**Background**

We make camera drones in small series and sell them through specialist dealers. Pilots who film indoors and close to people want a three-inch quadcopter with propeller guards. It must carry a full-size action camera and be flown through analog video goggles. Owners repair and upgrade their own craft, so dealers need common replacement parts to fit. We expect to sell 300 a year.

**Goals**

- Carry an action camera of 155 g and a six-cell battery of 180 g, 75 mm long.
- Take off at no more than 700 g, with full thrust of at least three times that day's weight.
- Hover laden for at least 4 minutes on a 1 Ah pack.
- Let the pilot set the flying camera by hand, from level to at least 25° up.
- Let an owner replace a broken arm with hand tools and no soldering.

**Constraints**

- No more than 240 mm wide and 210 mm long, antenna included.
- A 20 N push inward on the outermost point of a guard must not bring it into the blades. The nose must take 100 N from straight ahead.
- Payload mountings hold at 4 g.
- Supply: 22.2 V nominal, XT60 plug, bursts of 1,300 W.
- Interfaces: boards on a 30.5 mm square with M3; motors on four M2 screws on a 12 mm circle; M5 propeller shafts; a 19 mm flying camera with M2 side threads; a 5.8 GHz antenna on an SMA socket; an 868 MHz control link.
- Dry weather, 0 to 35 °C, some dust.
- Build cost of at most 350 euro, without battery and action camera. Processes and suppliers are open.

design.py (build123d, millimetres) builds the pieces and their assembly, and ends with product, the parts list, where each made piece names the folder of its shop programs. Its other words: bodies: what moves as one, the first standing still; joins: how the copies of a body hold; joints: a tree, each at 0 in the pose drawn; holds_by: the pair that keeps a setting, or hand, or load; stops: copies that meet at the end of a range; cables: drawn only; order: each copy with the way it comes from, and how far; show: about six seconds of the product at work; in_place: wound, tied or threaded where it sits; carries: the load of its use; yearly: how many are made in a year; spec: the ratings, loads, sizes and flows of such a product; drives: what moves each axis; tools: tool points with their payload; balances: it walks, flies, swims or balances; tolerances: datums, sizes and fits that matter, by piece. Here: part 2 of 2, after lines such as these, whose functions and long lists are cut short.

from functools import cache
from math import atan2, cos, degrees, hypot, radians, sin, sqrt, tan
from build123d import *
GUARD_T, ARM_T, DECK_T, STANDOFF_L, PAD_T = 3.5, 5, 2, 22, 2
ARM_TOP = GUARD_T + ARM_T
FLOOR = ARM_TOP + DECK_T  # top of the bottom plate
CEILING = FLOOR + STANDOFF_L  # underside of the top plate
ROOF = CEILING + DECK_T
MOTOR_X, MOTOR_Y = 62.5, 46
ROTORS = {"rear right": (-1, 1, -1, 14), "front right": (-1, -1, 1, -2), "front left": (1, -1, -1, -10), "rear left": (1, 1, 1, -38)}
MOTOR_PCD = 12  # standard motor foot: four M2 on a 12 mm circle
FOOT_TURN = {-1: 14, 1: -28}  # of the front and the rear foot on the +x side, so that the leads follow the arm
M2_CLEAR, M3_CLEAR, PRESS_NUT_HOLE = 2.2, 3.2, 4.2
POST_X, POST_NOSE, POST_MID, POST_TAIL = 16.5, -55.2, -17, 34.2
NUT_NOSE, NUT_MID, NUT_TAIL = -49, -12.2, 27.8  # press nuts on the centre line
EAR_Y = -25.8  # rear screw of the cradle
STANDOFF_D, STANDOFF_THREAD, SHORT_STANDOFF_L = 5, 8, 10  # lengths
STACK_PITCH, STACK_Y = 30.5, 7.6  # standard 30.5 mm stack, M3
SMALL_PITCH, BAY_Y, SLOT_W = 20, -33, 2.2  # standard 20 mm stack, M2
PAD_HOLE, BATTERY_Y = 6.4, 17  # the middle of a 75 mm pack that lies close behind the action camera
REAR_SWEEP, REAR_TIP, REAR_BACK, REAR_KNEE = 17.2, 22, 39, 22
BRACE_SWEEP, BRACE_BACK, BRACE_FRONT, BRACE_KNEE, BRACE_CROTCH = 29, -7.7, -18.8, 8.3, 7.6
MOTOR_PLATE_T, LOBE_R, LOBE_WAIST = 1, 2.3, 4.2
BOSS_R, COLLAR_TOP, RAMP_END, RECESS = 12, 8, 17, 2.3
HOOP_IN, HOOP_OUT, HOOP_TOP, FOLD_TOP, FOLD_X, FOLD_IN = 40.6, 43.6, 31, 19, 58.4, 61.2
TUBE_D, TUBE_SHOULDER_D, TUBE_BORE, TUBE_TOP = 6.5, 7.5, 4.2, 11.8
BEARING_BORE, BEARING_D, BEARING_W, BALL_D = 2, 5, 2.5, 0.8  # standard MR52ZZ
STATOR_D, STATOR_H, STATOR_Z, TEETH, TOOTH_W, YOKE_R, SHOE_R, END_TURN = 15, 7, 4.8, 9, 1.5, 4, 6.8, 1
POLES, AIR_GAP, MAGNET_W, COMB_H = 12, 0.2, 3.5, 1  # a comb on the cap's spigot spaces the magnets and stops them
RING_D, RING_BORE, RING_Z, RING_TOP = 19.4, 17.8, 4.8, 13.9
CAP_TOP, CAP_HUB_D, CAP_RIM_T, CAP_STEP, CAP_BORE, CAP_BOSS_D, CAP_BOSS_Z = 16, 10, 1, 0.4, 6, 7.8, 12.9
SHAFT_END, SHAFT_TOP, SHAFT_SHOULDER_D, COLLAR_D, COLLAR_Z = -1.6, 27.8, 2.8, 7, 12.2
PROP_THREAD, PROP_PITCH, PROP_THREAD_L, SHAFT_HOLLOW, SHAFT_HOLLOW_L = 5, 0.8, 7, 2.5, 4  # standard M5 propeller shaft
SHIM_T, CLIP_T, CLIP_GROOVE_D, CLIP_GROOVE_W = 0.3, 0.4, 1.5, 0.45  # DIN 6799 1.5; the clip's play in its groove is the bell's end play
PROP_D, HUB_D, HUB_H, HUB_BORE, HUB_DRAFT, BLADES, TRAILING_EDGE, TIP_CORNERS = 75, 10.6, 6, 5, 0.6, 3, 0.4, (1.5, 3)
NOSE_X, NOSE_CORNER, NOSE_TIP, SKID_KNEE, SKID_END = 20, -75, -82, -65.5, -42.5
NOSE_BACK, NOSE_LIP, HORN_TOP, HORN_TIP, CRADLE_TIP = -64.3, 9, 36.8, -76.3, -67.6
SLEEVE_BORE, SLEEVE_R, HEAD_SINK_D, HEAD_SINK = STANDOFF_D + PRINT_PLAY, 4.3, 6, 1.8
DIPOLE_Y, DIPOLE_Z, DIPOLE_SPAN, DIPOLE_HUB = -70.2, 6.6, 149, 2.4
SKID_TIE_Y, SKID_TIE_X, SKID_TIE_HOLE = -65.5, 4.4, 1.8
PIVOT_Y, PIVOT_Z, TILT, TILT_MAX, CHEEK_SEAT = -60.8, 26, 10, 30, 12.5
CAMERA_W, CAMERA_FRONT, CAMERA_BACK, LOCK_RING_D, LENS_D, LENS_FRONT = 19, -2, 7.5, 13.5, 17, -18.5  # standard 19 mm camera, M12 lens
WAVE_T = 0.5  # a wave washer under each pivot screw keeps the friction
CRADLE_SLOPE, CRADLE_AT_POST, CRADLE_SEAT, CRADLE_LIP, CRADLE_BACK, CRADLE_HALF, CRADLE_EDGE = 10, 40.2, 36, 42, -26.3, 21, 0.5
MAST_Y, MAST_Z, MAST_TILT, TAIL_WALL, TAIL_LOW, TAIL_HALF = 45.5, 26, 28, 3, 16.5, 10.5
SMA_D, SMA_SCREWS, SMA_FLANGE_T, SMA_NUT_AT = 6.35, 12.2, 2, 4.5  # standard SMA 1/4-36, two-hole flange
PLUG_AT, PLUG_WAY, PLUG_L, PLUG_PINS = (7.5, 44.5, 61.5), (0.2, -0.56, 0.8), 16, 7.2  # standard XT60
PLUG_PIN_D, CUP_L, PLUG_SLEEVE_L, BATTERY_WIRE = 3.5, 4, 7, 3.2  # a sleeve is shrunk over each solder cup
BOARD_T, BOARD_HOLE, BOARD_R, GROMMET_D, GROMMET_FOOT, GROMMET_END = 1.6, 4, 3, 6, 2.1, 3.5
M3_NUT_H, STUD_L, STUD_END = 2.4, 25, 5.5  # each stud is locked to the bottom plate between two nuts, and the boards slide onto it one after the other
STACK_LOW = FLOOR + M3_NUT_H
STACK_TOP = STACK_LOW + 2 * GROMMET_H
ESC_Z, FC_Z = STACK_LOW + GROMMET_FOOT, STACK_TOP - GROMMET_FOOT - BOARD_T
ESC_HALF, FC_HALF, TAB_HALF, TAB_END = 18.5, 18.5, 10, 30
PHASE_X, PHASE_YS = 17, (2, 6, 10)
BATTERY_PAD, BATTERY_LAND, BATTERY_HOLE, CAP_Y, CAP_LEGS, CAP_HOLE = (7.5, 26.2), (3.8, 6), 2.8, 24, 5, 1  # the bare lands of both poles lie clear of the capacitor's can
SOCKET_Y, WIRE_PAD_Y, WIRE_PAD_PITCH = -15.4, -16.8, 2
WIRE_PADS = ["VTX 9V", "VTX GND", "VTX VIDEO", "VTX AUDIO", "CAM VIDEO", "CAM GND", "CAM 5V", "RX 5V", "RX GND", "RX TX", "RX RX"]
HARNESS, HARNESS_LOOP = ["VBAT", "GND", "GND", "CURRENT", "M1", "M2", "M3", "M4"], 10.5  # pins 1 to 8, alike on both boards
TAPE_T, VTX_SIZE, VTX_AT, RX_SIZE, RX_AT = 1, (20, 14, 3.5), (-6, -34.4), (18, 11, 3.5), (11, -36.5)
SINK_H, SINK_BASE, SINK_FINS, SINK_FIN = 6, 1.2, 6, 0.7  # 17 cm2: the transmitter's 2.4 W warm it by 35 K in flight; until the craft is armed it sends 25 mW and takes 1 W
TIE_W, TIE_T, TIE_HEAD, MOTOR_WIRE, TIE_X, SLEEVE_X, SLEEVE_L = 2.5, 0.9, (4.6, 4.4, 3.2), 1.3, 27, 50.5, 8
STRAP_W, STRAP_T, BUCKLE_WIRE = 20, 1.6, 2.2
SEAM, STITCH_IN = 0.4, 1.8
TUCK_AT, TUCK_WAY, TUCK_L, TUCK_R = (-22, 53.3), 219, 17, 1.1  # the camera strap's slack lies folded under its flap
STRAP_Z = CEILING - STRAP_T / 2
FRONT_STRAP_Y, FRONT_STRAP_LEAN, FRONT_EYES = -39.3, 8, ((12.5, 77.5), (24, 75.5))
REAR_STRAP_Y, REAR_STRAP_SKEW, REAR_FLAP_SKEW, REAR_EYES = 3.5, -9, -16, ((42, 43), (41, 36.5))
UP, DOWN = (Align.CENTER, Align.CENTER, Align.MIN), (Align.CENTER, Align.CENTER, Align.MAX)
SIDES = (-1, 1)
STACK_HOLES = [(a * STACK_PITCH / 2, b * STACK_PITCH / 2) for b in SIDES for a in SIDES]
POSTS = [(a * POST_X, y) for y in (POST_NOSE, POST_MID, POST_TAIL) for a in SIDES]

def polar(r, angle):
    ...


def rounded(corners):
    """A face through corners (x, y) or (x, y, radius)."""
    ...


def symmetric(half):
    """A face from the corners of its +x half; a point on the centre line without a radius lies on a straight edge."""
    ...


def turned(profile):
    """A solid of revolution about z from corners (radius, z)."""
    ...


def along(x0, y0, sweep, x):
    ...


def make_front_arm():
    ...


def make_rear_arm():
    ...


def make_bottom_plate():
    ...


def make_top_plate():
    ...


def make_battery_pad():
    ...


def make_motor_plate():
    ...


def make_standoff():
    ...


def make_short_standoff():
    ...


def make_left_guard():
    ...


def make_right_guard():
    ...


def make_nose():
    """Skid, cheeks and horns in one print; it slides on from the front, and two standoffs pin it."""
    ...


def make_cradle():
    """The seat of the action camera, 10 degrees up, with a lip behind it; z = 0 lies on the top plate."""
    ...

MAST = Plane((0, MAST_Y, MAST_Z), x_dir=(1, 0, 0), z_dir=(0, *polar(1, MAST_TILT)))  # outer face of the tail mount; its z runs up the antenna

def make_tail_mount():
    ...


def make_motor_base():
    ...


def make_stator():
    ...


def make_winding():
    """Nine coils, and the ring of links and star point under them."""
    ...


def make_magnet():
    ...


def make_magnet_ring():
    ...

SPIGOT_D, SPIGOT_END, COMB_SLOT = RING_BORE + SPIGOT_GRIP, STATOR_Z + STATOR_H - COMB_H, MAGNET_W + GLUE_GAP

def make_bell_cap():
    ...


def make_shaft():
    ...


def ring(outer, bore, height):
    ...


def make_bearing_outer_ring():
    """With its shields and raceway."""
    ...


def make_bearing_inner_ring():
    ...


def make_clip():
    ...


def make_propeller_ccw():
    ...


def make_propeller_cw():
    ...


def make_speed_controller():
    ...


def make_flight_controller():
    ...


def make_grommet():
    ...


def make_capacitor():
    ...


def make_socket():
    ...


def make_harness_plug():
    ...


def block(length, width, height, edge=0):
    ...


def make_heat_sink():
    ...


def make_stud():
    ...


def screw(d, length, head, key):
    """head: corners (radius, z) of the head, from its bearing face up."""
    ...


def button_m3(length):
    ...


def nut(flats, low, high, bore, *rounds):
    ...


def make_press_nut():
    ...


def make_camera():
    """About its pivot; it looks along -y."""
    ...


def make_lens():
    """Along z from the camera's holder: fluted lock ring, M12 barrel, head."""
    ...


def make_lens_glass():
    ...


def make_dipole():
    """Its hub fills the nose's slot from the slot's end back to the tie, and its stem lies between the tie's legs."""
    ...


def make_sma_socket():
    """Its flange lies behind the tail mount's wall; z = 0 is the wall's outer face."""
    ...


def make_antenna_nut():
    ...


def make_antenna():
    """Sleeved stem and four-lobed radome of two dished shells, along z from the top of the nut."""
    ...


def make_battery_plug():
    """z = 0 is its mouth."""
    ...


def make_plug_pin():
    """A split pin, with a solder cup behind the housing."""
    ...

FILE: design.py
def make_plug_sleeve():
    """z = 0 lies against the housing."""
    inside = [(PLUG_PIN_D / 2, 0), (PLUG_PIN_D / 2, -CUP_L), (BATTERY_WIRE / 2 + 0.05, -CUP_L - 1), (BATTERY_WIRE / 2 + 0.05, -PLUG_SLEEVE_L)]
    with BuildPart() as part:
        add(turned([*inside, *[(r + 0.45, z) for r, z in reversed(inside)]]))
    return part.part


def tie(half, low, high, head_x, width=TIE_W):
    """A closed cable tie in the x-z plane round what is 2 x half wide, from low to high, with its head."""
    loop = lambda more, r: rounded([(a * (half + more), z, r) for a, z in ((-1, low - more), (1, low - more), (1, high + more), (-1, high + more))])
    with BuildPart() as part:
        extrude(Plane.XZ * loop(TIE_T, TIE_T + 0.1), width / 2, both=True)
        extrude(Plane.XZ * loop(0, 0.1), width / 2, both=True, mode=Mode.SUBTRACT)
        with Locations((head_x, 0, low)):
            Box(*TIE_HEAD, align=DOWN)
            with Locations((0, 0, -TIE_HEAD[2])):
                Box(1.6, TIE_W, 1.5, align=UP, mode=Mode.SUBTRACT)
    return part.part


def make_lead_sleeve():
    with BuildPart() as part:
        with BuildSketch(Plane.YZ):
            SlotOverall(3 * MOTOR_WIRE + 1, MOTOR_WIRE + 0.8)
            SlotOverall(3 * MOTOR_WIRE + 0.4, MOTOR_WIRE + 0.2, mode=Mode.SUBTRACT)
        extrude(amount=SLEEVE_L)
    return part.part


def band(*runs):
    """Webbing seen edge-on. Each run is two points for a straight, three for an arc, or points and the pair of end tangents for a free curve."""
    plain = {2: Edge.make_line, 3: Edge.make_three_point_arc}
    paths = [plain[len(run)](*run) if len(run) in plain else Edge.make_spline([Vector(p) for p in run[:-1]], [Vector(t) for t in run[-1]]) for run in runs]
    faces = []
    for way in SIDES:
        beside = lambda path, count: [path @ (k / (count - 1)) + (path % (k / (count - 1))).cross(Vector(0, 0, way * STRAP_T / 2)) for k in range(count)]
        faces.append([plain[len(run)](*beside(path, len(run))) if len(run) in plain else Edge.make_spline(beside(path, 25), [path % 0, path % 1]) for run, path in zip(runs, paths)])
    ends = [Edge.make_line(faces[0][k] @ u, faces[1][k] @ u) for k, u in ((0, 0), (-1, 1))]
    face = Face(Wire([*faces[0], ends[1], *faces[1][::-1], ends[0]]))
    return face if face.normal_at().Z > 0 else -face


def strap_side(eyes, *runs):
    with BuildSketch() as side:
        add(band(*runs))
        with Locations(*eyes):
            Circle(BUCKLE_WIRE / 2 + STRAP_T)
    return side.sketch


def flap(points, tip):
    """The free end of a strap, rounded at its tip; tip is the way in which that points."""
    (x, z), way = points[-2], Vector(tip[0], 0, tip[1]).normalized()
    with BuildPart() as part:
        extrude(Plane.XZ * band(points), STRAP_W / 2, both=True)
        with BuildSketch(Plane(Vector(x, 0, z) - way * 8, x_dir=way, z_dir=way.cross(Vector(0, 1, 0)))):
            Rectangle(12, STRAP_W + 2, align=(Align.MIN, Align.CENTER))
            RectangleRounded(16.1, STRAP_W + 0.1, 7.5, mode=Mode.SUBTRACT)
        extrude(amount=4, both=True, mode=Mode.SUBTRACT)
    return part.part


def stitched(points, tip):
    """A flap with the seam that runs round its facing."""
    plain, (x0, z0), (x1, z1) = flap(points, tip), points[0], points[-2]
    chord = Vector(x1 - x0, 0, z1 - z0)
    plane = Plane(Vector(x1, 0, z1), x_dir=chord, z_dir=Vector(0, 1, 0).cross(chord))
    length, width = chord.length - 4, STRAP_W - 2 * STITCH_IN
    outline = lambda less: rounded([(-length + less, -width / 2 + less), *[(-STITCH_IN - less, a * (width / 2 - less), 6 - less) for a in SIDES], (-length + less, width / 2 - less)])
    with BuildPart() as seam:
        extrude(plane * (outline(0) - outline(SEAM)), 8, both=True)
        add(Pos(plane.z_dir * (STRAP_T - SEAM)) * Solid.extrude(Plane.XZ.offset(-STRAP_W) * band(points), (0, -2 * STRAP_W, 0)), mode=Mode.INTERSECT)
    with BuildPart() as part:
        add(plain)
        add(seam.part, mode=Mode.SUBTRACT)
    return part.part


def lean_of(z):
    return -(z - STRAP_Z) * tan(radians(FRONT_STRAP_LEAN))


def eye_holes(eyes):
    return [Pos(x, 0, z) * Solid.make_cylinder(BUCKLE_WIRE / 2, 80, Plane.XZ.offset(-40)) for x, z in eyes]


def make_front_strap():
    left, right = FRONT_EYES
    way, inward = Vector(*polar(1, TUCK_WAY)), Vector(*polar(TUCK_R, TUCK_WAY + 90))
    tuck = lambda back, layer: Vector(TUCK_AT) - way * back + inward * 2 * layer
    turn = lambda back, layer, sense: [tuck(back, layer), tuck(back - sense * TUCK_R, layer + 0.5), tuck(back, layer + 1)]
    side = strap_side(FRONT_EYES, [left, (-2, 69.6), tuck(0, 0), ((-1, -0.45), way)], turn(0, 0, 1), [tuck(0, 1), tuck(TUCK_L, 1)], turn(TUCK_L, 1, -1), [tuck(TUCK_L, 2), tuck(0, 2)],
                      [tuck(0, 2), (-28.5, 38), (-17, STRAP_Z), (way, (1, 0))], [(-17, STRAP_Z), (17, STRAP_Z)],
                      [(17, STRAP_Z), (30, 34.5), (43, 41), (48.5, 52), (44.5, 64), (34, 72.5), right, ((1, 0), (-1, 0.15))])
    with BuildPart() as part:
        extrude(Plane.XZ * side, STRAP_W / 2, both=True)
        add(stitched([(left[0] - 0.5, left[1] + 1.7), (-3, 72), (-17.4, 61), (-29, 49.5), (-37, 40), ((-1, -0.4), (-0.8, -1))], (-0.8, -1)))
    shear = Matrix([[1, 0, 0, 0], [0, 1, lean_of(STRAP_Z + 1), lean_of(0)], [0, 0, 1, 0], [0, 0, 0, 1]])
    with BuildPart() as leaning:
        add(part.part.transform_geometry(shear))
        add(eye_holes(FRONT_EYES), mode=Mode.SUBTRACT)
    return leaning.part


def make_rear_strap():
    upper, lower = REAR_EYES
    side = strap_side(REAR_EYES, [upper, (30, 45), (10, 46), (-10, 42.5), (-21, 38), (-22.3, 34), (-19.8, STRAP_Z), ((-1, 0.2), (1, 0))], [(-19.8, STRAP_Z), (20, STRAP_Z)],
                      [(20, STRAP_Z), (31, 33.2), lower, ((1, 0), (1, 0.4))])
    hinge = Pos(upper[0], 0)
    with BuildPart() as part:
        extrude(Plane.XZ * side, STRAP_W / 2, both=True)
        free = flap([(upper[0] + 1, upper[1] + 1), (34, 48), (20, 51.5), (6, 51.8), (-8, 48), (-21, 43.5), ((-1, 0.6), (-1, -0.35))], (-1, -0.35))
        add(hinge * Rot(0, 0, REAR_FLAP_SKEW - REAR_STRAP_SKEW) * hinge.inverse() * free)
        add(eye_holes(REAR_EYES), mode=Mode.SUBTRACT)
    return part.part


def buckle(eyes):
    """A wire loop through two eyes, flat in the x-y plane."""
    span = hypot(eyes[1][0] - eyes[0][0], eyes[1][1] - eyes[0][1])
    with BuildPart() as part:
        path = symmetric([(0, -13.2, 0), (span / 2, -13.2, 2.2), (span / 2, 13.2, 2.2), (0, 13.2, 0)]).outer_wire()
        with BuildSketch(Plane((span / 2, 0, 0), z_dir=(0, 1, 0))):
            Circle(BUCKLE_WIRE / 2)
        sweep(path=path)
    return part.part


def buckle_place(eyes):
    (x0, z0), (x1, z1) = eyes
    return Pos((x0 + x1) / 2, 0, (z0 + z1) / 2) * Rot(0, -degrees(atan2(z1 - z0, x1 - x0)), 0)


# ---- Places
FLIP = Rot(180, 0, 0)
STACK = Pos(0, STACK_Y, 0)
CAMERA = Pos(0, PIVOT_Y, PIVOT_Z) * Rot(-TILT, 0, 0)
PLUG = Plane(PLUG_AT, x_dir=Vector(0, 1, 0.5).cross(Vector(PLUG_WAY)), z_dir=PLUG_WAY)
BAY_ENDS = Vector(0, EAR_Y, 0), Vector(-SMALL_PITCH / 2, BAY_Y - SMALL_PITCH / 2, 0)  # the two holes of the radios' tie
BAY = Plane((BAY_ENDS[0] + BAY_ENDS[1]) / 2, x_dir=(BAY_ENDS[0] - BAY_ENDS[1]).cross(Vector(0, 0, 1)), z_dir=(0, 0, 1))
VTX, RX = Pos(*VTX_AT, FLOOR + TAPE_T), Pos(*RX_AT, FLOOR + TAPE_T) * Rot(0, 0, 90)
SINK_TOP = FLOOR + TAPE_T + VTX_SIZE[2] + SINK_H
FEET = [Pos(a * MOTOR_X, b * MOTOR_Y, ARM_TOP) * Rot(0, 0, a * FOOT_TURN[b]) for a, b, _, _ in ROTORS.values()]
BELLS = [Pos(a * MOTOR_X, b * MOTOR_Y, ARM_TOP) * Rot(0, 0, angle) for a, b, _, angle in ROTORS.values()]
BEARING_ZS = (0, TUBE_TOP - BEARING_W)
LIMB_HALF = {1: (along(REAR_KNEE, REAR_BACK, REAR_SWEEP, 0) - REAR_TIP) * cos(radians(REAR_SWEEP)) / 2,
             -1: (along(BRACE_KNEE, BRACE_BACK, -BRACE_SWEEP, 0) - along(BRACE_CROTCH, BRACE_FRONT, -BRACE_SWEEP, 0)) * cos(radians(BRACE_SWEEP)) / 2}


def limb(side, end, x):
    """A plane on top of the rear arm or the front brace, on its middle line at x; its own x points inboard."""
    sweep, x0, y0 = (REAR_SWEEP, REAR_KNEE, REAR_BACK) if end > 0 else (-BRACE_SWEEP, BRACE_KNEE, BRACE_BACK)
    y = along(x0, y0, sweep, x) - LIMB_HALF[end] / cos(radians(sweep))
    return Plane((side * x, y, ARM_TOP), x_dir=(-side * cos(radians(sweep)), -sin(radians(sweep)), 0), z_dir=(0, 0, 1))


if __name__ == "__main__":
    base, stator, winding, magnet, magnet_ring, cap, shaft = make_motor_base(), make_stator(), make_winding(), make_magnet(), make_magnet_ring(), make_bell_cap(), make_shaft()
    outer_ring, inner_ring, shim, clip = make_bearing_outer_ring(), make_bearing_inner_ring(), ring(2.9, BEARING_BORE + 0.05, SHIM_T), make_clip()
    ccw, cw, motor_plate, post, grommet, press_nut = make_propeller_ccw(), make_propeller_cw(), make_motor_plate(), make_standoff(), make_grommet(), make_press_nut()
    prop_nut = nut(8, 0.9, 3.7, PROP_THREAD, [(0, 0), (5.2, 0), (5.2, 0.5), (4, 1.2), (0, 1.2)], [(0, 3.6), (3.7, 3.6), (3.7, 5.2, 0.8), (0, 5.2)])
    motor_screw = screw(2, 10, [(1.75, 0), (1.75, 0.4), (1.5, 1, 1), (0.9, 1.3)], 1.3)
    camera_screw, tail_screw = screw(2, 6, [(1.9, 0), (1.9, 1.8), (1.75, 2)], 1.5), screw(2, 5, [(2, 0), (2, 0.7), (1.2, 1.6)], 0)
    stud, stack_nut, socket, plug = make_stud(), nut(5.5, 0, M3_NUT_H, 3), make_socket(), make_harness_plug()
    pin, plug_sleeve, sleeve = make_plug_pin(), make_plug_sleeve(), make_lead_sleeve()
    tape = block(RX_SIZE[0] - 2, RX_SIZE[1] - 2, TAPE_T)
    arm_tie, brace_tie = (tie(LIMB_HALF[end], -ARM_T, MOTOR_WIRE + 0.1, LIMB_HALF[end] - 1.5) for end in (1, -1))
    sockets = [STACK * Pos(0, SOCKET_Y, ESC_Z + BOARD_T), STACK * Pos(0, SOCKET_Y, FC_Z) * Rot(0, 180, 0)]
    front_strap, rear_strap = Pos(0, FRONT_STRAP_Y), Pos(0, REAR_STRAP_Y) * Rot(0, 0, REAR_STRAP_SKEW)
    assembly = Compound(children=[
        Pos(0, 0, ARM_TOP) * make_bottom_plate(),  # Bottom plate-1
        Pos(0, 0, GUARD_T) * make_front_arm(),  # Front arm-1
        Pos(0, 0, GUARD_T) * make_rear_arm(),  # Rear arm-1
        Pos(0, 0, CEILING) * make_top_plate(),  # Top plate-1
        Pos(0, 0, ROOF) * make_battery_pad(),  # Battery pad-1
        *[Pos(x, y, FLOOR) * post for x, y in POSTS],  # Standoff
        Pos(0, EAR_Y, CEILING - SHORT_STANDOFF_L) * make_short_standoff(),  # Short standoff-1
        *[Pos(0, y, FLOOR) * press_nut for y in (NUT_NOSE, NUT_MID, NUT_TAIL)],  # Press nut
        *[Pos(x, y, GUARD_T) * FLIP * button_m3(12) for x, y in POSTS],  # Frame screw
        Pos(0, NUT_NOSE, HEAD_SINK) * FLIP * button_m3(12),  # Frame screw-7
        *[Pos(0, y, GUARD_T) * FLIP * button_m3(10) for y in (NUT_MID, NUT_TAIL)],  # Centre screw
        *[Pos(x, y, ROOF) * button_m3(8) for x, y in POSTS[2:]],  # Top screw
        *[Pos(x, y, CRADLE_SEAT) * button_m3(10) for x, y in (*POSTS[:2], (0, EAR_Y))],  # Cradle screw
        Pos() * make_left_guard(),  # Left guard-1
        Pos() * make_right_guard(),  # Right guard-1
        Pos() * make_nose(),  # Nose-1
        Pos(0, 0, ROOF) * make_cradle(),  # Cradle-1
        Pos() * make_tail_mount(),  # Tail mount-1
        *[foot * Pos(0, 0, RECESS - MOTOR_PLATE_T - ARM_TOP) * motor_plate for foot in FEET],  # Motor plate
        *[foot * Rot(0, 0, 90 * k) * Pos(MOTOR_PCD / 2, 0, RECESS - MOTOR_PLATE_T - ARM_TOP) * FLIP * motor_screw for foot in FEET for k in range(4)],  # Motor screw
        *[foot * base for foot in FEET],  # Motor base
        *[foot * Pos(0, 0, STATOR_Z) * stator for foot in FEET],  # Stator
        *[foot * Pos(0, 0, STATOR_Z) * winding for foot in FEET],  # Winding
        *[foot * Pos(0, 0, z) * outer_ring for foot in FEET for z in BEARING_ZS],  # Bearing outer ring
        *[bell * Pos(0, 0, z) * inner_ring for bell in BELLS for z in BEARING_ZS],  # Bearing inner ring
        *[bell * shaft for bell in BELLS],  # Shaft
        *[bell * cap for bell in BELLS],  # Bell cap
        *[bell * magnet_ring for bell in BELLS],  # Magnet ring
        *[bell * Rot(0, 0, 360 * k / POLES) * Pos(0, 0, STATOR_Z) * magnet for bell in BELLS for k in range(POLES)],  # Magnet
        *[bell * Pos(0, 0, -SHIM_T) * shim for bell in BELLS],  # Shaft shim
        *[bell * Pos(0, 0, -SHIM_T - CLIP_T) * clip for bell in BELLS],  # Shaft clip
        *[bell * Pos(0, 0, CAP_TOP) * cw for bell in BELLS[::2]],  # Propeller CW
        *[bell * Pos(0, 0, CAP_TOP) * ccw for bell in BELLS[1::2]],  # Propeller CCW
        *[bell * Pos(0, 0, CAP_TOP + HUB_H) * prop_nut for bell in BELLS],  # Propeller nut
        STACK * Pos(0, 0, ESC_Z) * make_speed_controller(),  # Speed controller-1
        STACK * Pos(0, 0, FC_Z) * make_flight_controller(),  # Flight controller-1
        STACK * Pos(0, CAP_Y, ESC_Z + BOARD_T) * make_capacitor(),  # Capacitor-1
        *[place * socket for place in sockets],  # Harness socket
        *[place * plug for place in sockets],  # Harness plug
        *[STACK * Pos(x, y) * place * grommet for place in (Pos(0, 0, STACK_LOW), Pos(0, 0, STACK_TOP) * FLIP) for x, y in STACK_HOLES],  # Grommet
        *[STACK * Pos(x, y, STUD_END + STUD_L) * stud for x, y in STACK_HOLES],  # Stack stud
        *[STACK * Pos(x, y, z) * FLIP * stack_nut for z in (ARM_TOP, STACK_LOW) for x, y in STACK_HOLES],  # Stack nut
        *[STACK * Pos(x, y, STACK_TOP) * stack_nut for x, y in STACK_HOLES],  # Board nut
        *[place * Pos(0, 0, -TAPE_T) * tape for place in (RX, VTX)],  # Foam tape
        VTX * block(*VTX_SIZE),  # Video transmitter-1
        VTX * Pos(0, 0, VTX_SIZE[2]) * make_heat_sink(),  # Heat sink-1
        RX * block(*RX_SIZE, 1),  # Receiver-1
        BAY.location * Rot(0, 0, 90) * tie((BAY_ENDS[0] - BAY_ENDS[1]).length / 2 - TIE_T / 2, ARM_TOP, SINK_TOP, 0, 1.9),  # Radio tie-1
        CAMERA * make_camera(),  # Camera-1
        CAMERA * Pos(0, CAMERA_FRONT - 3.5, 0) * Rot(90, 0, 0) * make_lens(),  # Lens-1
        CAMERA * Pos(0, LENS_FRONT + 1, 0) * Rot(90, 0, 0) * make_lens_glass(),  # Lens glass-1
        *[CAMERA * Pos(a * CHEEK_SEAT, 0, 0) * Rot(0, 90 * a, 0) * ring(5, M2_CLEAR, WAVE_T) for a in SIDES],  # Wave washer
        *[CAMERA * Pos(a * (CHEEK_SEAT + WAVE_T), 0, 0) * Rot(0, 90 * a, 0) * camera_screw for a in SIDES],  # Camera screw
        Pos(0, DIPOLE_Y, DIPOLE_Z) * make_dipole(),  # Dipole-1
        Pos(0, SKID_TIE_Y, 0) * FLIP * tie(SKID_TIE_X - TIE_T / 2, -NOSE_LIP, -TIE_T - 0.1, 0),  # Dipole tie-1
        MAST.location * make_sma_socket(),  # SMA socket-1
        *[MAST.location * Pos(a * SMA_SCREWS / 2, 0, 0) * tail_screw for a in SIDES],  # SMA screw
        MAST.location * Pos(0, 0, SMA_NUT_AT) * make_antenna_nut(),  # Antenna nut-1
        MAST.location * Pos(0, 0, SMA_NUT_AT + 6.5) * make_antenna(),  # Video antenna-1
        PLUG.location * make_battery_plug(),  # Battery plug-1
        *[PLUG.location * Pos(a * PLUG_PINS / 2, 0, 0) * pin for a in SIDES],  # Plug pin
        *[PLUG.location * Pos(a * PLUG_PINS / 2, 0, -PLUG_L) * plug_sleeve for a in SIDES],  # Plug sleeve
        *[limb(a, 1, TIE_X).location * Rot(0, 0, 90 * a) * arm_tie for a in SIDES],  # Arm tie
        *[limb(a, -1, TIE_X).location * Rot(0, 0, -90 * a) * brace_tie for a in SIDES],  # Brace tie
        *[limb(a, b, SLEEVE_X).location * Pos(0, 0, MOTOR_WIRE / 2 + 0.4) * sleeve for a, b, _, _ in ROTORS.values()],  # Lead sleeve
        front_strap * make_front_strap(),  # Camera strap-1
        front_strap * Pos(0, lean_of(FRONT_EYES[0][1] - 1)) * buckle_place(FRONT_EYES) * buckle(FRONT_EYES),  # Camera strap buckle-1
        rear_strap * make_rear_strap(),  # Battery strap-1
        rear_strap * buckle_place(REAR_EYES) * buckle(REAR_EYES),  # Battery strap buckle-1
    ])


def copies(name, count, first=1):
    return [f"{name}-{k}" for k in range(first, first + count)]


def thread(male, d, pitch, start, end):
    return {"male": male, "d": d, "pitch": pitch, "from": list(start), "to": list(end)}


def cable(d, finish, points, first=None, last=None, end_on="frame"):
    """A lead through points, each with the way it runs there; a plane stands for its origin and its x direction."""
    held, points = points, [p.origin if isinstance(p, Plane) else Vector(p) for p in points]
    ways = [h.x_dir if isinstance(h, Plane) else (b - p).normalized() * (p - a).length + (p - a).normalized() * (b - p).length for h, a, p, b in zip(held[1:], points, points[1:], points[2:])]
    ways = [Vector(first) if first else points[1] - points[0], *ways, Vector(last) if last else points[-1] - points[-2]]
    bodies = ["frame"] * (len(points) - 1) + [end_on]
    return {"d": d, "finish": finish, "through": [[body, [round(v, 2) for v in p], [round(v, 3) for v in way.normalized()]] for body, p, way in zip(bodies, points, ways)]}


def at(place, x, y, z):
    return (place * Pos(x, y, z)).position


def motor_lead(side, end, k):
    """From the winding, through the foot's scallop, sleeve and tie, round the standoff and onto a pad at the edge of the speed controller."""
    r, across = MOTOR_WIRE / 2, (1 - k) * (MOTOR_WIRE + 0.05) * side * end
    on_limb = lambda x, z: Plane(limb(side, end, x).location * Pos(0, across, z))
    top, lane, pad_y = ESC_Z + BOARD_T + r, ESC_HALF + r + 0.4, STACK_Y + end * PHASE_YS[2 - k]
    start = at(Pos(side * MOTOR_X, end * MOTOR_Y, ARM_TOP) * Rot(*limb(side, end, 0).location.orientation), 5.9, across, STATOR_Z - END_TURN - 0.2)
    climb = (side * (lane + 2.2), (POST_TAIL - 4 if end > 0 else POST_MID) - end * 1.3 * (1 - k), 11.6 + 0.7 * k)
    return cable(MOTOR_WIRE, "black rubber", [start, on_limb(SLEEVE_X, r + 0.4), on_limb(SLEEVE_X - SLEEVE_L, r + 0.4), on_limb(TIE_X, r + 0.05), climb,
                                              (side * (lane + 0.1), STACK_Y + end * STACK_PITCH / 2, top - 0.3 + 1.3 * k), (side * PHASE_X, pad_y, top)], last=(-side * 0.4, -end, -0.2 * k))


def battery_lead(side):
    """From its pad under the tab, below the tail mount, up beside the antenna and through its sleeve into the solder cup."""
    x, z, behind = side * BATTERY_PAD[0], ESC_Z - BATTERY_WIRE / 2, lambda back: at(PLUG.location, side * PLUG_PINS / 2, 0, -PLUG_L - back)
    return cable(BATTERY_WIRE, "red plastic" if side > 0 else "black rubber",
                 [(x, STACK_Y + BATTERY_PAD[1], z), (side * 3.4, 43, z), (side * 4.2, 54, 18), (side * 5.6, 61, 26), (side * 5.1, 61.8, 35.2), Plane(behind(PLUG_SLEEVE_L), x_dir=PLUG_WAY, z_dir=PLUG.x_dir), behind(CUP_L)],
                 last=PLUG_WAY)

def from_pad(name):
    x = (WIRE_PADS.index(name) - (len(WIRE_PADS) - 1) / 2) * WIRE_PAD_PITCH
    return [(x, STACK_Y + WIRE_PAD_Y, FC_Z + BOARD_T + 0.4), (x, STACK_Y + WIRE_PAD_Y - 3, FC_Z + BOARD_T + 0.6)]


def radio_lead(name, k):
    """Down from the controller's front edge, beside the harness, onto the rear side of transmitter or receiver."""
    end = at(RX, RX_SIZE[0] / 2, 1.8 - 1.2 * k, RX_SIZE[2] / 2) if name.startswith("RX") else at(VTX, 1.2 * k - 5, VTX_SIZE[1] / 2, VTX_SIZE[2] / 2)
    return cable(0.8, WIRE_COLOURS[name.split()[1]], [*from_pad(name), end + Vector(0, 9.5, 7), end], last=AHEAD)


def camera_lead(name, k):
    """Over the harness, past the short standoff, under the strap and in a slack loop onto the camera's back."""
    x = 3.6 + k
    return cable(0.8, WIRE_COLOURS[name.split()[1]], [*from_pad(name), (x - 1.5, -18, 27.8), (x, -26, 28.6), (x + 0.4, -35, 28), (x + 2, -44, 23), at(CAMERA, x, CAMERA_BACK, -2)],
                 last=at(CAMERA, 0, -1, 0) - CAMERA.position, end_on="camera")


def harness_wire(k):
    """Pin to like pin in a slack loop; the sockets face each other, so the lead takes half a twist."""
    x, y = k - (len(HARNESS) - 1) / 2, STACK_Y + SOCKET_Y - 3.65
    low, high = ESC_Z + BOARD_T + 1.45, FC_Z - 1.45
    loop = [(x, y, low), (0, y - 0.4 * HARNESS_LOOP, low - 0.8 + 0.65 * x), (-0.7 * x, y - 0.8 * HARNESS_LOOP, low - 0.6), (-0.7 * x, y - HARNESS_LOOP, (low + high) / 2),
            (-0.75 * x, y - 0.75 * HARNESS_LOOP, high + 0.7), (-x, y, high)]
    return cable(0.6, {"VBAT": "red plastic", "GND": "black rubber", "CURRENT": "yellow plastic"}.get(HARNESS[k], "white plastic"), loop, first=AHEAD, last=(0, 1, 0))


def put(names, way, travel=40):
    return {"put": [names] if isinstance(names, str) else names, "from": list(way), "travel": travel}


ABOVE, BELOW, AHEAD = (0, 0, 1), (0, 0, -1), (0, -1, 0)
WIRE_COLOURS = {"5V": "red plastic", "9V": "red plastic", "GND": "black rubber", "VIDEO": "yellow plastic", "AUDIO": "white plastic", "TX": "white plastic", "RX": "green plastic"}
MOTORS = range(1, len(ROTORS) + 1)


def magnets(n):
    return copies("Magnet", POLES, POLES * (n - 1) + 1)


def propeller(n):
    return f"Propeller {'CW' if n % 2 else 'CCW'}-{(n + 1) // 2}"


def motor_steps(n):
    bell, radial = BELLS[n - 1], lambda a: [round(v, 4) for v in (*polar(1, a), 0)]
    # Each finished bell is spun on a balancer and trimmed to 0.02 g mm with a dab of putty between two magnets; the putty is left off
    return [{"group": f"bell {n}", "steps": [{"put": [f"Bell cap-{n}"]}, put(f"Shaft-{n}", BELOW, 30), put(f"Magnet ring-{n}", BELOW, 20), put(magnets(n), BELOW, 15)]},
            {"group": f"motor {n}", "steps": [{"put": [f"Motor base-{n}"]}, put([f"Bearing outer ring-{2 * n - 1}", f"Bearing inner ring-{2 * n - 1}"], BELOW, 10),
                                              put([f"Bearing outer ring-{2 * n}", f"Bearing inner ring-{2 * n}"], ABOVE, 10), put([f"Stator-{n}", f"Winding-{n}"], ABOVE, 15),
                                              put(f"@bell {n}", ABOVE, 25), put(f"Shaft shim-{n}", BELOW, 5), put(f"Shaft clip-{n}", radial(bell.orientation.Z + 180), 12)]},
            put(f"@motor {n}", ABOVE), put(f"Motor plate-{n}", BELOW), put(copies("Motor screw", 4, 4 * n - 3), BELOW)]


def made(name, material, finish, **more):
    return {name: {"folder": name.lower().replace(" ", "_"), "material": material, "finish": finish, **more}}


def bought(name, what, finish, material, grams, **more):
    return {name: {"bought": what, "finish": finish, "material": material, "grams": grams, **more}}


def standard(name, what, finish="blackened steel"):
    return {name: {"bought": what, "finish": finish}}


CARBON = "phenolic laminate"
PRINTED = "PA12"
SMOKE = "#8f8c8c plastic"  # smoky and translucent
PRESS_NUT = "CLINCH M3"  # in laminate it is the kind with a knurled, broaching shank
BLACK_ANODISED = "#19191b anodised"
STATOR = "wound brushless stator 1507, 9 slots, 2800 rpm/V, 25.2 V 16 A"
BEARING = "shielded ball bearing MR52ZZ 2x5x2.5"
FPV_CAMERA = "analog micro camera 19 x 19 with M12 lens and brass M2 inserts, 5 V 0.6 W"
ANTENNA = "5.8 GHz circular stub antenna with SMA plug"
XT60 = "XT60 battery plug, male, 60 A"
FRONT_STRAP, REAR_STRAP = "hook-and-loop strap 20 x 300 with steel buckle", "hook-and-loop strap 20 x 220 with buckle"

product = {
    "name": "3-inch guarded camera quadcopter",
    "yearly": 300,
    "pieces": {
        **made("Bottom plate", CARBON, "#37383b plastic"), **made("Top plate", CARBON, "#37383b plastic"), **made("Front arm", CARBON, "#37383b plastic"),
        **made("Rear arm", CARBON, "#37383b plastic"), **made("Motor plate", CARBON, "#37383b plastic"), **made("Battery pad", "rubber", "#2b2b2e rubber"),
        **made("Standoff", "aluminium 6061-T6", BLACK_ANODISED), **made("Short standoff", "aluminium 6061-T6", BLACK_ANODISED),
        **made("Left guard", PRINTED, "#28282c plastic"), **made("Right guard", PRINTED, "#28282c plastic"), **made("Nose", PRINTED, "#28282c plastic"),
        **made("Cradle", PRINTED, "#1877c4 plastic"), **made("Tail mount", PRINTED, "#1877c4 plastic"),
        **made("Motor base", "aluminium 6061-T6", BLACK_ANODISED), **made("Bell cap", "aluminium 7075-T6", BLACK_ANODISED),
        **made("Magnet ring", "free-cutting steel 11SMnPb30", "nickel"),
        **made("Shaft", "alloy steel 42CrMo4", "blackened steel", threads=[thread(True, PROP_THREAD, PROP_PITCH, (0, 0, SHAFT_TOP), (0, 0, SHAFT_TOP - PROP_THREAD_L))]),
        **made("Propeller CW", "PC", SMOKE), **made("Propeller CCW", "PC", SMOKE),
        **made("Speed controller", "FR4", "black plastic"), **made("Flight controller", "FR4", "black plastic"),
        **bought("Stator", STATOR, "steel", "electrical steel M270-35A", 4.2), **bought("Winding", STATOR, "copper", "copper", 2.2),
        **bought("Magnet", "neodymium arc magnet N52H 7 x 3.5 x 1.2", "nickel", "neodymium", 0.21),
        **bought("Bearing outer ring", BEARING, "steel", "bearing steel 100Cr6", 0.14), **bought("Bearing inner ring", BEARING, "steel", "bearing steel 100Cr6", 0.06),
        **bought("Shaft shim", "brass shim washer 2 x 2.9 x 0.3", "brass", "brass C260", 0.01), **standard("Shaft clip", "DIN6799 1.5"),
        **bought("Propeller nut", "flanged nylon-insert lock nut M5, low", "blackened steel", "steel", 1.1, threads=[thread(False, PROP_THREAD, PROP_PITCH, (0, 0, 0), (0, 0, 5.2))]),
        **bought("Motor screw", "button head socket screw M2x10 with locking patch", "blackened steel", "steel", 0.28, threads=[thread(True, 2, 0.4, (0, 0, 0), (0, 0, -10))]),
        **standard("Frame screw", "ISO7380 M3x12"), **standard("Centre screw", "ISO7380 M3x10"), **standard("Top screw", "ISO7380 M3x8"), **standard("Cradle screw", "ISO7380 M3x10"),
        **standard("Stack stud", f"ROD M3x{STUD_L}"), **standard("Stack nut", "ISO4032 M3"), **standard("Press nut", PRESS_NUT, "zinc steel"),
        **bought("Board nut", "self-locking nylon hexagon nut M3", "black plastic", "PA6", 0.05, threads=[thread(False, 3, 0.5, (0, 0, 0), (0, 0, M3_NUT_H))]),
        **standard("Camera screw", "ISO4762 M2x6"),
        **bought("Wave washer", "light wave spring washer 2.2 x 5, free height 1, 60 N/mm", "blackened steel", "spring steel", 0.02), **standard("SMA screw", "ISO7045 M2x5", "zinc steel"),
        **bought("Grommet", "silicone damping grommet M3 for a 4 mm hole", "#3b9be0 plastic", "silicone", 0.18),
        **bought("Capacitor", "low-ESR electrolytic capacitor 470 uF 35 V, 10 x 12.5", "black plastic", "aluminium", 1.7),
        **bought("Harness socket", "JST SH socket SM08B, 8 pins", "white plastic", "PA6", 0.2), **bought("Harness plug", "JST SH plug SHR-08 on a ready-made 8-wire lead, pin 1 to pin 1, 30 long", "white plastic", "PA6", 0.1),
        **bought("Video transmitter", "5.8 GHz video transmitter module 9 V 3 W, with metal shield and pit mode", "nickel", "FR4", 2),
        **bought("Heat sink", "finned aluminium heat sink 20 x 14 x 6 with thermal adhesive", BLACK_ANODISED, "aluminium", 2),
        **bought("Receiver", "868 MHz radio receiver module 5 V 0.5 W, sleeved", "#303236 plastic", "FR4", 1),
        **bought("Foam tape", "double-sided foam tape 1 mm", "dark grey rubber", "foam", 0.03),
        **bought("Camera", FPV_CAMERA, "#1c1c1e plastic", "ABS", 4.5,
                 threads=[thread(False, 12, 0.5, (0, CAMERA_FRONT - 3.5, 0), (0, CAMERA_FRONT, 0)), *[thread(False, 2, 0.4, (a * CAMERA_W / 2, 0, 0), (a * (CAMERA_W / 2 - 4), 0, 0)) for a in SIDES]]),
        **bought("Lens", FPV_CAMERA, BLACK_ANODISED, "aluminium", 3.5, threads=[thread(True, 12, 0.5, (0, 0, 0), (0, 0, -3))]), **bought("Lens glass", FPV_CAMERA, "#1a1424 plastic", "glass", 0.5),
        **bought("Dipole", "868 MHz T dipole antenna with coaxial lead", "black plastic", "PA6", 3.4),
        **bought("SMA socket", "SMA flange socket with coaxial pigtail", "gold", "brass C360", 3.2,
                 threads=[thread(True, SMA_D, 0.706, (0, 0, SMA_NUT_AT + 4), (0, 0, 0)),
                          *[thread(False, 2, 0.4, (a * SMA_SCREWS / 2, 0, -TAIL_WALL), (a * SMA_SCREWS / 2, 0, -TAIL_WALL - SMA_FLANGE_T)) for a in SIDES]]),
        **bought("Antenna nut", ANTENNA, "gold", "brass C360", 2, threads=[thread(False, SMA_D, 0.706, (0, 0, -2), (0, 0, 4))]), **bought("Video antenna", ANTENNA, "#2c2c31 plastic", "PC", 5.5),
        **bought("Battery plug", XT60, "#202022 plastic", "PA6", 1.3), **bought("Plug pin", XT60, "gold", "brass C360", 1.2),
        **bought("Plug sleeve", "glue-lined heat-shrink sleeve 4.8 x 7", "black rubber", "rubber", 0.04),
        **bought("Arm tie", "cable tie 2.5 x 100", "black plastic", "PA6", 0.15), **bought("Brace tie", "cable tie 2.5 x 100", "black plastic", "PA6", 0.14),
        **bought("Radio tie", "cable tie 1.9 x 100", "black plastic", "PA6", 0.22), **bought("Dipole tie", "cable tie 2.5 x 100", "black plastic", "PA6", 0.1),
        **bought("Lead sleeve", "heat-shrink sleeve 4.8 x 8", "black rubber", "rubber", 0.03),
        **bought("Camera strap", FRONT_STRAP, "#1e1e21 fabric", "fabric", 6.4), **bought("Camera strap buckle", FRONT_STRAP, "nickel", "steel", 2.2),
        **bought("Battery strap", REAR_STRAP, "#2a2a2f fabric", "fabric", 4), **bought("Battery strap buckle", REAR_STRAP, "black plastic", "acetal (POM)", 0.4),
    },
    "bodies": {
        "frame": ["Bottom plate-1"],
        **{f"{name} rotor": [f"Shaft-{n}", f"Bell cap-{n}", f"Magnet ring-{n}", *magnets(n), *copies("Bearing inner ring", 2, 2 * n - 1), f"Shaft shim-{n}", f"Shaft clip-{n}", propeller(n),
                             f"Propeller nut-{n}"] for n, name in zip(MOTORS, ROTORS)},
        "camera": ["Camera-1", "Lens-1", "Lens glass-1", *copies("Camera screw", 2), *copies("Wave washer", 2)],
    },
    "joins": [
        *[[c, "Bottom plate-1", "press"] for c in copies("Press nut", 3)],
        ["Battery pad-1", "Top plate-1", "glue"],  # self-adhesive, as the foam tapes are
        *[join for n in MOTORS for join in (
            [f"Stator-{n}", f"Motor base-{n}", "glue"], [f"Shaft clip-{n}", f"Shaft-{n}", "snap"],
            [f"Shaft-{n}", f"Bell cap-{n}", "press"], [f"Magnet ring-{n}", f"Bell cap-{n}", "press"],  # both go in wet with high-strength retaining compound, wiped and cured before the bell is balanced
            *[[c, f"Magnet ring-{n}", "glue"] for c in magnets(n)],
            *[[c, f"Motor base-{n}", "press"] for c in copies("Bearing outer ring", 2, 2 * n - 1)])],
        ["Capacitor-1", "Speed controller-1", "solder"], ["Harness socket-1", "Speed controller-1", "solder"], ["Harness socket-2", "Flight controller-1", "solder"],
        *[[f"Harness plug-{k}", f"Harness socket-{k}", "press"] for k in (1, 2)],  # held by its ribs and contacts, and pulled by hand
        ["Foam tape-1", "Bottom plate-1", "glue"], ["Foam tape-1", "Receiver-1", "glue"], ["Foam tape-2", "Bottom plate-1", "glue"], ["Foam tape-2", "Video transmitter-1", "glue"],
        ["Heat sink-1", "Video transmitter-1", "glue"], *[[f"Plug sleeve-{k}", f"Plug pin-{k}", "glue"] for k in (1, 2)],
        ["Radio tie-1", "Bottom plate-1", "tie"], ["Dipole tie-1", "Nose-1", "tie"], ["Dipole tie-1", "Dipole-1", "tie"],
        *[[c, "Rear arm-1", "tie"] for c in copies("Arm tie", 2)], *[[c, "Front arm-1", "tie"] for c in copies("Brace tie", 2)],
        ["Camera strap-1", "Top plate-1", "tie"], ["Battery strap-1", "Top plate-1", "tie"],  # slack loops, closed by buckle and hook tape
    ],
    "joints": [
        *[{"name": f"{name} rotor", "type": "hinge", "on": "frame", "moves": f"{name} rotor", "at": [a * MOTOR_X, b * MOTOR_Y, ARM_TOP + TUBE_TOP / 2], "axis": [0, 0, hand]}
          for name, (a, b, hand, _) in ROTORS.items()],
        {"name": "camera tilt", "type": "hinge", "on": "frame", "moves": "camera", "at": [0, PIVOT_Y, PIVOT_Z], "axis": [-1, 0, 0], "range": [-TILT, TILT_MAX - TILT], "holds_by": ["Camera-1", "Nose-1"]},
    ],
    "stops": [{"joint": "camera tilt", "at": -TILT, "between": ["Lens-1", "Nose-1"]}, {"joint": "camera tilt", "at": TILT_MAX - TILT, "between": ["Camera-1", "Nose-1"]}],
    # 2800 rpm/V is 3.4 mN m an ampere. In the laden hover a front rotor lifts 1.86 N for 0.0136 N m (4 A), a rear one 1.22 N.
    # The flight controller reads each motor's speed and caps it at 45,000 rpm, where the propeller gives 5.8 N for 0.042 N m (12.3 A); 16 A flow only while it spins up
    "drives": [{"joint": f"{name} rotor", "by": [f"Stator-{n}", f"Magnet ring-{n}"], "rated": 0.015, "peak": 0.055, "speed": 45000 * 6, "brake": False} for n, name in zip(MOTORS, ROTORS)],
    "tools": [{"on": "Cradle-1", "at": [0, -46, CRADLE_AT_POST], "payload_kg": 0.155}, {"on": "Battery pad-1", "at": [0, BATTERY_Y, ROOF + PAD_T], "payload_kg": 0.18}],  # action camera, battery
    "balances": True,
    "tolerances": {  # the bell's two press fits, each left by a finishing pass
        "Bell cap": {"features": [{"at": [CAP_BORE / 2, 0, RING_TOP], "size": "H7", "ra": 0.8}, {"at": [SPIGOT_D / 2, 0, CAP_BOSS_Z], "size": "h7", "ra": 0.8}]},
        "Magnet ring": {"features": [{"at": [RING_BORE / 2, 0, CAP_BOSS_Z], "size": "H7", "ra": 0.8}]},
    },
    # Rails. Battery: 6S pack on the XT60, 22.2 V (25.2 V full), about 8 A in the hover and 43 to 48 A at full speed, by two 14 AWG leads to the speed controller.
    #   Two 1 milliohm shunts in the return measure the current, and the flight controller throttles back at 60 A, the plug's rating; the board's copper warms by 16 C at that.
    #   As on all such craft there is no fuse; the flight controller measures the pack and warns when it is low.
    #   On the speed controller: 10 V 0.1 A for the gate drivers, 3.3 V 0.05 A for their processors.
    #   On the flight controller, fed through the harness: 9 V 1 A for the video transmitter, 5 V 1 A for camera and receiver, 3.3 V 0.3 A for processor, gyro and overlay.
    #   USB feeds the 3.3 V regulator alone; a diode keeps it off the 5 V rail and so off the battery's.
    # Each motor: a six-MOSFET bridge on the speed controller, three 22 AWG leads; it brakes electrically and is read by its back-EMF, so there is no brake or encoder.
    # Harness: battery, ground twice, current, and four throttle lines that also report speed. Camera: 5 V, ground, video. Transmitter: 9 V, ground, video, control. Receiver: 5 V, ground, serial pair.
    # Stop: the radio's arming switch and the failsafe cut all four bridges; pulling the XT60 isolates.
    "cables": [
        *[motor_lead(a, b, k) for a, b, _, _ in ROTORS.values() for k in range(3)],
        *[battery_lead(a) for a in SIDES],
        *[harness_wire(k) for k in range(len(HARNESS))],
        *[radio_lead(name, k) for radio in ("VTX", "RX") for k, name in enumerate(pad for pad in WIRE_PADS if pad.startswith(radio))],
        *[camera_lead(name, k) for k, name in enumerate(pad for pad in WIRE_PADS if pad.startswith("CAM"))],
        cable(1.2, "black rubber", [at(MAST.location, -1.8, 0, -TAIL_WALL - 3.3), (-8.5, 34.5, 25.5), (-9.5, 24, 29), (-10, 0, 29.6), (-11.5, -12, 28), (-12.7, -19.5, 19), at(VTX, -7.5, VTX_SIZE[1] / 2, VTX_SIZE[2] / 2)],
              first=(-1, -0.2, 0), last=AHEAD),
        cable(1.1, "black rubber", [(0, DIPOLE_Y + 7, DIPOLE_Z), (0.5, -59.8, 7.2), (2.6, -56.8, 11.6), (8.5, -51.5, 13.2), at(RX, -RX_SIZE[0] / 2, 0, RX_SIZE[2] / 2)], first=(0, 1, 0), last=(0, 1, 0)),
    ],
    "order": [
        {"put": ["Bottom plate-1"]}, put(copies("Press nut", 3), ABOVE),
        put(copies("Stack stud", 4), ABOVE), put(copies("Stack nut", 4, 5), ABOVE), put(copies("Stack nut", 4), BELOW),  # locked while a spanner still has room
        put(["Front arm-1", "Rear arm-1"], BELOW), put(copies("Centre screw", 2), BELOW),
        put(copies("Standoff", 4, 3), ABOVE), put(copies("Frame screw", 4, 3), BELOW),
        {"group": "nose", "steps": [{"put": ["Nose-1"]}, put("Dipole-1", (0, 1, 0)), {"put": ["Dipole tie-1"], "in_place": "tied"}, put(["Camera-1", "Lens-1", "Lens glass-1"], ABOVE),
                                    *[put(f"{name}-{k}", (a, 0, 0), 15) for k, a in enumerate(SIDES, 1) for name in ("Wave washer", "Camera screw")]]},
        put("@nose", AHEAD), put(copies("Standoff", 2), ABOVE), put([*copies("Frame screw", 2), "Frame screw-7"], BELOW),
        put(["Left guard-1", "Right guard-1"], BELOW),
        *[step for n in MOTORS for step in motor_steps(n)],
        {"put": copies("Lead sleeve", 4), "in_place": "threaded"},
        {"group": "speed controller", "steps": [{"put": ["Speed controller-1"]}, put(["Capacitor-1", "Harness socket-1"], ABOVE, 10), put(copies("Grommet", 4), ABOVE, 10)]},
        put("@speed controller", ABOVE),  # its battery leads were soldered on the bench; the motor leads are soldered now, while it lies open
        {"put": [*copies("Arm tie", 2), *copies("Brace tie", 2)], "in_place": "tied"},
        {"group": "flight controller", "steps": [{"put": ["Flight controller-1"]}, put("Harness socket-2", BELOW, 10), put(copies("Grommet", 4, 5), ABOVE, 10)]},
        put("@flight controller", ABOVE), put(copies("Board nut", 4), ABOVE), put(copies("Harness plug", 2), AHEAD, 10),
        put(copies("Foam tape", 2), ABOVE), put(["Receiver-1", "Video transmitter-1"], ABOVE), put("Heat sink-1", ABOVE), {"put": ["Radio tie-1"], "in_place": "tied"},
        {"group": "tail", "steps": [{"put": ["Tail mount-1"]}, put("SMA socket-1", -MAST.z_dir, 20), put(copies("SMA screw", 2), MAST.z_dir, 15)]},
        put("@tail", ABOVE), put(["Antenna nut-1", "Video antenna-1"], MAST.z_dir),
        {"group": "top deck", "steps": [{"put": ["Top plate-1"]}, put("Battery pad-1", ABOVE, 10), put("Cradle-1", ABOVE, 15), put("Short standoff-1", BELOW, 15), put("Cradle screw-3", ABOVE, 15)]},
        put("@top deck", ABOVE), put([*copies("Top screw", 4), *copies("Cradle screw", 2)], ABOVE),
        put(["Battery plug-1", *copies("Plug pin", 2)], PLUG.z_dir),  # it comes in on its leads with the speed controller, and is only bent into place here
        put(copies("Plug sleeve", 2), -PLUG.z_dir, 5),
        put([propeller(n) for n in MOTORS], ABOVE), put(copies("Propeller nut", 4), ABOVE),
        put("Camera strap buckle-1", ABOVE), {"put": ["Camera strap-1"], "in_place": "threaded"}, put("Battery strap buckle-1", ABOVE), {"put": ["Battery strap-1"], "in_place": "threaded"},
    ],
    "show": [
        {"move": {"camera tilt": TILT_MAX - TILT}, "seconds": 1},
        {"move": {f"{name} rotor": 360 for name in ROTORS}, "seconds": 1.2},
        {"move": {f"{name} rotor": 3240 for name in ROTORS}, "seconds": 3, "steady": True},
        {"move": {"camera tilt": 0, **{f"{name} rotor": 3600 for name in ROTORS}}, "seconds": 1},
    ],
    "carries": [{"on": ["Cradle-1"], "newtons": 6}, {"on": ["Battery pad-1"], "newtons": 7}],  # action camera and battery at 4 g
    "spec": {"grams": 265, "size": [212, 186, None], "volts": 22.2, "watts": 1300,
             "loads": [{"on": "Left guard-1", "newtons": 20, "way": [-1, 0, 0], "at": [MOTOR_X + HOOP_OUT, MOTOR_Y, HOOP_TOP - 2]},  # a bump of three times the laden weight, which the hoop keeps off the blades
                       {"on": "Nose-1", "newtons": 100, "way": [0, 1, 0], "at": [0, NOSE_TIP, GUARD_T]}],
             "mates": [["Motor base-1", "PCD 12"], ["Bottom plate-1", "holes 30.5"], ["Shaft-1", "M5"]]},
}
